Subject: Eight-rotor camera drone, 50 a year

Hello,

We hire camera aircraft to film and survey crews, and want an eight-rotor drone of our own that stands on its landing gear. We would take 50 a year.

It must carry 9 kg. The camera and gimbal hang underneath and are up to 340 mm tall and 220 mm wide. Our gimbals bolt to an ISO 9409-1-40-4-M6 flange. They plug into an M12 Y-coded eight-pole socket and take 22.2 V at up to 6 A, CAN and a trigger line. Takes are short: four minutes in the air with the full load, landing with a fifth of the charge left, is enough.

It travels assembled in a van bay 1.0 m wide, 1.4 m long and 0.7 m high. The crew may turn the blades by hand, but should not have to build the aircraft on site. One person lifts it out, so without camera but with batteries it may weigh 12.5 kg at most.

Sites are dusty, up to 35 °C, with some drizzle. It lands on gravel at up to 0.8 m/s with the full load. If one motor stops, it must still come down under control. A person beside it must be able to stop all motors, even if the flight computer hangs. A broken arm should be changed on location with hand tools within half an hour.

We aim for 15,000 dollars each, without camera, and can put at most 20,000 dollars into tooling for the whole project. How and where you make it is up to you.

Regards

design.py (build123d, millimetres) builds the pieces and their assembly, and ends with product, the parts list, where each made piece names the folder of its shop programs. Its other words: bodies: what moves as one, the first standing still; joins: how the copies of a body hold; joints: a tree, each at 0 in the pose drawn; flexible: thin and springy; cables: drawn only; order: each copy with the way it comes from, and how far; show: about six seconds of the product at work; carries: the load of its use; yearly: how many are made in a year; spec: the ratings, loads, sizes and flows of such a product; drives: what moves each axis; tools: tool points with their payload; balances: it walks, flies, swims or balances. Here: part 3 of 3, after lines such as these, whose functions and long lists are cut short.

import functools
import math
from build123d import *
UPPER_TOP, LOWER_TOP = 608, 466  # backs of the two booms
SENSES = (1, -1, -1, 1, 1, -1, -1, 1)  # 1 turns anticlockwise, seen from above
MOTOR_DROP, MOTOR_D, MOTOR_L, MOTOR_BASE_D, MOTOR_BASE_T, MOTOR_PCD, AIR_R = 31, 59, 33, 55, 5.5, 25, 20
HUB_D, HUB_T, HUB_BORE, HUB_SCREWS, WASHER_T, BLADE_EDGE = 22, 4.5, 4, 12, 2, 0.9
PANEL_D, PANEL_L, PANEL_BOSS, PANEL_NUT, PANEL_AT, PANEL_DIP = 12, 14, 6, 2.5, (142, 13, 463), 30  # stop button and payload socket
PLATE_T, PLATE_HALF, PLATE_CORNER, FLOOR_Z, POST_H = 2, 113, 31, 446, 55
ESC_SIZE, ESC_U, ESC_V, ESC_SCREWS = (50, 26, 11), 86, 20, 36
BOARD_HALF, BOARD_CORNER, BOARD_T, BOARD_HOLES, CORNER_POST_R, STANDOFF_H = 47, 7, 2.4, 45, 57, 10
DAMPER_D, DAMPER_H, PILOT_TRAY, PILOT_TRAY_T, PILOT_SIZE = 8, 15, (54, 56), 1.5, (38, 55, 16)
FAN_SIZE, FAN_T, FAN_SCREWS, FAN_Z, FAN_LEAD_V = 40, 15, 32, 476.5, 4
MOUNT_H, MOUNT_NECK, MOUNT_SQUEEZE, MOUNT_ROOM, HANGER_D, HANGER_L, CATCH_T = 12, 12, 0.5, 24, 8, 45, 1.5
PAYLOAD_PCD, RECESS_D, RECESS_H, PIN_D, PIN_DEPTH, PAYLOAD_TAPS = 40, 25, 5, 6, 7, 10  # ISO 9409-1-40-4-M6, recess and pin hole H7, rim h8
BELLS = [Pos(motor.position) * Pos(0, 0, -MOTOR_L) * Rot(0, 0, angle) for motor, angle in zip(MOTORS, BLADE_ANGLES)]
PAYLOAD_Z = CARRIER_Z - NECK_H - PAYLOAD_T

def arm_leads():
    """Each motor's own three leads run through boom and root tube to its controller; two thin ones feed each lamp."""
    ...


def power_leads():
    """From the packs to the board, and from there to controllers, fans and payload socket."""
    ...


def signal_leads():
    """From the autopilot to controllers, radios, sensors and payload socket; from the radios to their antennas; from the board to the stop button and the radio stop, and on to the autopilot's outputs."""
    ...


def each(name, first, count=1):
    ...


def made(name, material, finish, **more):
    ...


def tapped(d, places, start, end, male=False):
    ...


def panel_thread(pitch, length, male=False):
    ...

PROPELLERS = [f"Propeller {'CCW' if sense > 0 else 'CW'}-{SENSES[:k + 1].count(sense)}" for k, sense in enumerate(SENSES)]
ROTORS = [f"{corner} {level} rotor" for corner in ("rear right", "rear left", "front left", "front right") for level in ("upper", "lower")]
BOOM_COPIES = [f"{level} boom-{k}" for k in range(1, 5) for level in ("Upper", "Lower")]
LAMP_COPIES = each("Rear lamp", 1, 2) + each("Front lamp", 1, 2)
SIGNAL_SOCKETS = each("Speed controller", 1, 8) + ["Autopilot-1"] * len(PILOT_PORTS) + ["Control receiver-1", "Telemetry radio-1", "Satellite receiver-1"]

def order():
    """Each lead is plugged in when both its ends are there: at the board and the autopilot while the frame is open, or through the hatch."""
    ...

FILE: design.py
def joins():
    pairs = []
    for k in range(1, 5):
        pairs += [[f"Root {name}-{k}", f"Fork-{k}", "glue"] for name in ("tube", "pin", "gasket")] + [[LAMP_COPIES[k - 1], f"Lower boom-{k}", "glue"]]
        pairs += [[f"Saddle dowel-{k}", f"Arm saddle-{2 * k - 1}", "glue"], [f"Tube grommet-{k}", f"Root tube-{k}", "press"], [f"Skid buffer-{k}", f"Skid-{(k + 1) // 2}", "press"]]
        pairs += [[f"Stud receptacle-{k}", "Top shell-1", "glue"], [f"Stud retainer-{k}", "Dome-1", "glue"], [f"Dome stud-{k}", f"Stud retainer-{k}", "press"]]
        pairs += [[f"Antenna-{k}", "Bottom shell-1", "glue"]]
    for n in range(1, 9):
        boom, fork = BOOM_COPIES[n - 1], f"Fork-{(n + 1) // 2}"
        pairs += [[copy, fork, "glue"] for copy in (boom, *each("Boom dowel", 2 * n - 1, 2))]
        pairs += [[insert, boom, "press"] for insert in each("Pod insert", 4 * n - 3, 4)]  # knurled, melted in with an iron
        pairs += [[f"Clinch nut-{n}", "Upper plate-1", "press"]]
        # Plugs, here and below, hold by their sprung contacts or a latch
        pairs += [[f"{plug} plug-{n}", f"Speed controller-{n}", "press"] for plug in ("Power", "Phase")]
    for k in (1, 2):
        pairs += [[f"Battery plug-{k}", f"Battery socket-{k}", "press"], [f"Belly grommet-{k}", "Bottom shell-1", "snap"], [f"Plate grommet-{k}", "Lower plate-1", "snap"]]
        pairs += [[f"Battery {soft}-{k}", "Battery tray-1", "glue"] for soft in ("pad", "stop")]
        pairs += [[f"Leg-{k}", f"Leg socket-{k}", "glue"], *[[f"{name}-{k}", f"Skid tee-{k}", "glue"] for name in ("Leg", "Skid", "Compass")]]
        pairs += [[f"Antenna insert-{k}", "Antenna bracket-1", "press"]]  # knurled, melted in with an iron
        pairs += [[f"Battery strap-{k}", copy, "tie"] for copy in ("Battery-1", "Battery-2", "Battery tray-1")]  # closed by hook and loop
    pairs += [[f"Signal plug-{k + 1}", unit, "press"] for k, unit in enumerate(SIGNAL_SOCKETS)]
    # Autopilot and radios sit on double-sided foam tape
    pairs += [["Autopilot-1", "Autopilot tray-1", "glue"], ["Control receiver-1", "Upper plate-1", "glue"], ["Telemetry radio-1", "Upper plate-1", "glue"]]
    return pairs + [["Antenna bracket-1", "Dome-1", "glue"], ["Dome gasket-1", "Top shell-1", "glue"], ["Stop receiver-1", "Bottom shell-1", "glue"]]


ALLOY, ANODISED, BLACK, BLUE = "aluminium 6061-T6", "black anodised", "#1d1e21 paint", "#142e58 paint"
MOTOR = "brushless outrunner motor 5212, 420 rpm/V, 22.2 V 1200 W, with 700 mm leads"
ORIGIN = [Pos()]

product = {
    "name": "Coaxial eight-rotor camera drone",
    "yearly": 50,
    "pieces": {
        **dict([
            *[made(name, "PA12", BLUE) for name in ("Fork", "Lower boom")], made("Dome", "PC-ABS", BLACK),
            *[made(name, "PA12", BLACK) for name in ("Upper boom", "Bottom shell", "Top shell", "Skid tee")],
            *[made(name, "PA12", "grey plastic") for name in ("Antenna bracket", "Battery tray", "Fan duct")],
            *[made(name, "foam", "black foam") for name in ("Dome gasket", "Root gasket", "Battery stop")], made("Battery pad", "rubber EPDM", "black rubber"),
            made("Power board", "FR4", "green plastic"), made("Gear cheek", "aluminium 5052-H32", ANODISED), made("Skid", "aluminium 7075-T6", ANODISED),
            *[made(name, ALLOY, "aluminium") for name in ("Root tube", "Arm saddle", "Arm cap", "Autopilot tray")],
            *[made(name, ALLOY, ANODISED) for name in ("Motor seat", "Propeller washer", "Lower plate", "Upper plate", "Leg", "Leg socket", "Payload plate", "Payload hub")],
        ]),
        **{f"Propeller {hand}": {"bought": f"carbon propeller 17 x 5.8 {hand}, balanced", "finish": "black plastic", "grams": 28} for hand in ("CCW", "CW")},
        "Motor base": {"bought": MOTOR, "material": "aluminium", "finish": ANODISED, "grams": 28, "threads": tapped(3, PolarLocations(MOTOR_PCD / 2, 4, 45).locations, 0, -MOTOR_BASE_T)},
        "Motor stator": {"bought": MOTOR, "material": "copper", "finish": "copper", "grams": 106},
        "Motor bearing": {"bought": MOTOR, "material": "steel", "finish": "steel", "grams": 2.5},
        "Motor bell": {"bought": MOTOR, "material": "steel", "finish": "blackened steel", "grams": 66, "threads": tapped(3, GridLocations(HUB_SCREWS, 0, 2, 1).locations, 0, 6.5)},
        "Speed controller": {"bought": "brushless speed controller 22.2 V 60 A with opto input and current telemetry", "material": "aluminium", "finish": "#2a4f9c anodised", "grams": 48,
                             "threads": tapped(3, GridLocations(ESC_SCREWS, 0, 2, 1).locations, 0, 7)},
        "Fan": {"bought": "fan 40 x 40 x 15, 12 V 2.5 W, with four M3 nuts", "finish": "black plastic", "grams": 26,
                "threads": tapped(3, GridLocations(FAN_SCREWS, FAN_SCREWS, 2, 2).locations, 0, FAN_T)},
        "Battery": {"bought": "lithium-polymer battery pack 6S 22.2 V 10 Ah 25C, 170 x 64 x 59, with charge protection, thermistor and balance socket", "finish": "#b9bdc4 plastic", "grams": 1400},
        "Battery strap": {"bought": "hook-and-loop strap 20 x 450", "material": "fabric", "finish": "black fabric", "grams": 9, "flexible": True},
        "Battery socket": {"bought": "QS8 panel socket, 110 A lasting, 300 A peak", "finish": "black plastic", "grams": 22},
        "Battery plug": {"bought": "QS8-S anti-spark plug, 110 A lasting, 300 A peak", "finish": "black plastic", "grams": 20},
        "Power plug": {"bought": "XT60 plug", "finish": "yellow plastic", "grams": 4},
        "Phase plug": {"bought": "MT60 three-pole plug", "finish": "yellow plastic", "grams": 5},
        "Signal plug": {"bought": "JST GH plug", "finish": "white plastic", "grams": 0.2},
        "Autopilot": {"bought": "autopilot with gyros, accelerometers, barometer and separately fed outputs 5 V 2.5 W", "finish": "dark grey plastic", "grams": 40},
        "Satellite receiver": {"bought": "GNSS receiver with antenna 5 V 0.5 W", "finish": "dark grey plastic", "grams": 36},
        "Compass": {"bought": "potted three-axis compass with lead", "finish": "black plastic", "grams": 2},
        "Control receiver": {"bought": "2.4 GHz control receiver with two antenna sockets 5 V 0.3 W", "finish": "dark grey plastic", "grams": 14},
        "Telemetry radio": {"bought": "2.4 GHz telemetry radio with two antenna sockets 5 V 0.5 W", "finish": "dark grey plastic", "grams": 22},
        "Antenna": {"bought": "adhesive 2.4 GHz dipole 40 x 8 with coaxial lead", "finish": "black plastic", "grams": 1.5},
        "Stop receiver": {"bought": "radio stop receiver with latching relay, built-in antenna, lead and hand-held transmitter for 30 m, 5 V 0.2 W", "finish": "dark grey plastic", "grams": 8},
        "Safety button": {"bought": "sealed latching push button M12 x 0.75", "finish": "red plastic", "grams": 4, "threads": panel_thread(0.75, PANEL_L, True)},
        "Button nut": {"bought": "panel nut M12 x 0.75", "material": "brass", "finish": "nickel", "grams": 1, "threads": panel_thread(0.75, PANEL_NUT)},
        "Payload outlet": {"bought": "M12 panel socket, Y-coded, eight poles, with leads", "material": "brass", "finish": "blackened steel", "grams": 16, "threads": panel_thread(1, PANEL_L, True)},
        "Outlet nut": {"bought": "panel nut M12 x 1", "material": "brass", "finish": "nickel", "grams": 1, "threads": panel_thread(1, PANEL_NUT)},
        "Dome stud": {"bought": "quarter-turn wing stud 6 mm", "material": "steel", "finish": "blackened steel", "grams": 3},
        "Stud retainer": {"bought": "rubber retainer for a 6 mm quarter-turn stud", "material": "rubber", "finish": "black rubber", "grams": 0.15},
        "Stud receptacle": {"bought": "barrel receptacle with spring wire for a 6 mm quarter-turn stud", "material": "steel", "finish": "steel", "grams": 2.7},
        "Front lamp": {"bought": "red LED lamp 6 mm 12 V 0.3 W", "finish": "red plastic", "grams": 1},
        "Rear lamp": {"bought": "green LED lamp 6 mm 12 V 0.3 W", "finish": "green plastic", "grams": 1},
        "Tube grommet": {"bought": "split rubber tube-end bush 24", "material": "rubber", "finish": "black rubber", "grams": 1},
        "Belly grommet": {"bought": "rubber grommet 12 for a 2.5 mm wall", "material": "rubber", "finish": "black rubber", "grams": 0.5},
        "Plate grommet": {"bought": "rubber grommet 12 for a 2 mm wall", "material": "rubber", "finish": "black rubber", "grams": 0.5},
        "Skid buffer": {"bought": "rubber ball foot 30 for 16 mm tube", "material": "rubber", "finish": "black rubber", "grams": 14},
        # 55 g on 4 x 0.5 N/mm bounce at 30 Hz; the rotors turn at 77 Hz and more
        "Autopilot damper": {"bought": "silicone gel mount 8 x 15, 0.5 N/mm, M3 stud and M3 hole", "material": "silicone", "finish": "white rubber", "grams": 2,
                             "threads": tapped(3, ORIGIN, DAMPER_H, DAMPER_H - 5.5) + tapped(3, ORIGIN, 0, -7, True)},
        "Payload damper": {"bought": "rubber bush 20 x 8 x 12.5 with 12 mm neck, 55 Shore A", "material": "rubber", "finish": "black rubber", "grams": 4},
        "Rebound damper": {"bought": "rubber bush 20 x 8 x 29.5, 55 Shore A", "material": "rubber", "finish": "black rubber", "grams": 9},
        "Payload hanger": {"bought": "round standoff M4 x 45, 8 mm", "material": "aluminium", "finish": ANODISED, "grams": 5.3,
                           "threads": tapped(4, ORIGIN, 0, 12) + tapped(4, ORIGIN, HANGER_L, HANGER_L - 12)},
        "Catch washer": {"bought": "large washer 4.3 x 20 x 1.5", "material": "steel", "finish": "zinc steel", "grams": 3.5},
        "Frame post": {"bought": "hexagon standoff M4 x 55", "material": "aluminium", "finish": "aluminium", "grams": 5.5,
                       "threads": tapped(4, ORIGIN, 0, 12) + tapped(4, ORIGIN, POST_H, POST_H - 12)},
        "Gear spacer": {"bought": "spacer 4.3 x 8 x 6", "material": "aluminium", "finish": "aluminium", "grams": 0.6},
        "Board standoff": {"bought": "hexagon standoff M3 x 10", "material": "aluminium", "finish": "aluminium", "grams": 0.6, "threads": tapped(3, ORIGIN, 0, STANDOFF_H)},
        # Stainless, since they lie beside the compasses
        "Tee bolt": {"bought": "ISO7380 M4x40", "material": "stainless steel 316", "finish": "stainless steel"},
        "Tee nut": {"bought": "ISO10511 M4", "material": "stainless steel 316", "finish": "stainless steel"},
        "Boom dowel": {"bought": "ISO2338 3x8", "finish": BLACK},
        **{name: {"bought": size} for size, names in {
            "ISO2338 3x12": ("Saddle dowel",), "ISO2338 3x10": ("Root pin",), "CLINCH M3": ("Clinch nut",), "INSERT M3x5.7": ("Pod insert", "Antenna insert"),
            "ISO4762 M3x8": ("Seat screw",), "ISO4762 M3x16": ("Motor screw",), "ISO4762 M3x12": ("Propeller screw",), "ISO4762 M4x45": ("Leg bolt",), "ISO10642 M3x6": ("Tray screw",), "ISO10642 M3x10": ("Fan screw",),
            "ISO7380 M3x6": ("Standoff screw", "Board screw", "Damper screw", "Antenna screw", "Cap screw"), "ISO7380 M3x8": ("Controller screw", "Socket screw"), "ISO7380 M3x10": ("Hub screw",),
            "ISO7380 M3x12": ("Lock screw",), "ISO7380 M4x10": ("Saddle screw",), "ISO7380 M4x12": ("Top shell screw", "Post screw", "Mount screw"), "ISO7380 M4x16": ("Bottom shell screw",),
            "ISO7380 M4x20": ("Gear screw",), "ISO7380 M4x35": ("Clamp screw",), "ISO10511 M4": ("Leg nut",)}.items() for name in names},
    },
    "bodies": {"airframe": ["Lower plate-1"],
               **{rotor: [f"Motor bell-{n}", PROPELLERS[n - 1], f"Propeller washer-{n}", *each("Propeller screw", 2 * n - 1, 2)] for n, rotor in enumerate(ROTORS, 1)}},
    # Bonded faces are abraded and degreased, and take a toughened epoxy.
    # Every screw in a tapped hole is set with medium threadlocker, which is not listed as a join
    "joins": joins(),
    "joints": [{"name": rotor, "type": "hinge", "on": "airframe", "moves": rotor, "at": [round(x, 3) for x in bell_place.position], "axis": [0, 0, sense]}
               for rotor, bell_place, sense in zip(ROTORS, BELLS, SENSES)],
    # 420 rpm/V gives 0.0227 N m an ampere: 35 A lasting, 50 A at the peak, where the propeller gives 49 N at 8200 rpm.
    # Hover takes 0.35 N m empty and 0.64 N m with the full 9 kg; the four pairs give 345 N at the most, 1.74 times that weight.
    "drives": [{"joint": rotor, "by": [f"Motor base-{n}", f"Motor bell-{n}"], "rated": 0.79, "peak": 1.13, "speed": 49200, "brake": False} for n, rotor in enumerate(ROTORS, 1)],
    "tools": [{"on": "Payload hub-1", "at": [0, 0, PAYLOAD_Z], "payload_kg": 9}],
    "balances": True,
    # 22.2 V: two packs in parallel, each by QS8 and 8 AWG to the power board. Each gives 37 A in empty hover, 88 A with 9 kg, and 200 A for seconds.
    #   Nothing opens this rail in flight, since that would drop the aircraft: the controllers limit their own current, and the packs' boards guard charging only.
    #   Four quarter turns by hand free the dome; pulling both plugs then isolates the aircraft.
    #   Each motor: power board, 14 AWG and XT60 to its 60 A controller, then MT60 and the motor's own three 12 AWG leads through root tube and boom.
    #   There are no brakes and no encoders: the controllers brake electrically, commutate from back EMF and report their current.
    #   Payload: 8 A fuse, XT30 and two 18 AWG leads to the M12 socket in the tail, whose four signal poles (CAN, trigger, ground) go to the autopilot.
    #   Video goes down by the payload's own transmitter.
    # 5 V 2 A: fused converter on the power board, six-core lead to the autopilot, which feeds GNSS receiver, both compasses and both radios by their leads.
    #   Each radio has a coaxial lead to an antenna in the nose and to one in the tail.
    #   Eight four-core leads carry throttle, telemetry and the 5 V of the controllers' opto inputs. That 5 V passes the latching stop button, by a two-core lead
    #   from the power board, then the radio stop's latching relay, by a three-core lead that also feeds its receiver, and reaches the outputs' plus pins
    #   by a lead of its own with three-pole plugs, so either stops all eight motors whatever the autopilot does.
    # 12 V 2 A: fused converter on the power board, and a second fuse before the four lamps and the two fans, each on two cores and a JST PH plug.
    "cables": arm_leads() + power_leads() + signal_leads(),
    "order": order(),
    "show": [{"light": True, "seconds": 0.5}, {"move": {rotor: 360 for rotor in ROTORS}, "seconds": 1.5},
             {"move": {rotor: 3960 for rotor in ROTORS}, "seconds": 4, "steady": True}],
    "carries": [{"on": ["Payload hub-1"], "newtons": 88}],
    "spec": {"grams": 10100, "size": [None, None, UPPER_TOP], "volts": 22.2, "mates": [["Payload hub-1", f"PCD {PAYLOAD_PCD}"]],
             "loads": [{"on": f"Motor seat-{n}", "newtons": 49, "way": [0, 0, 1]} for n in (1, 2)]},
}
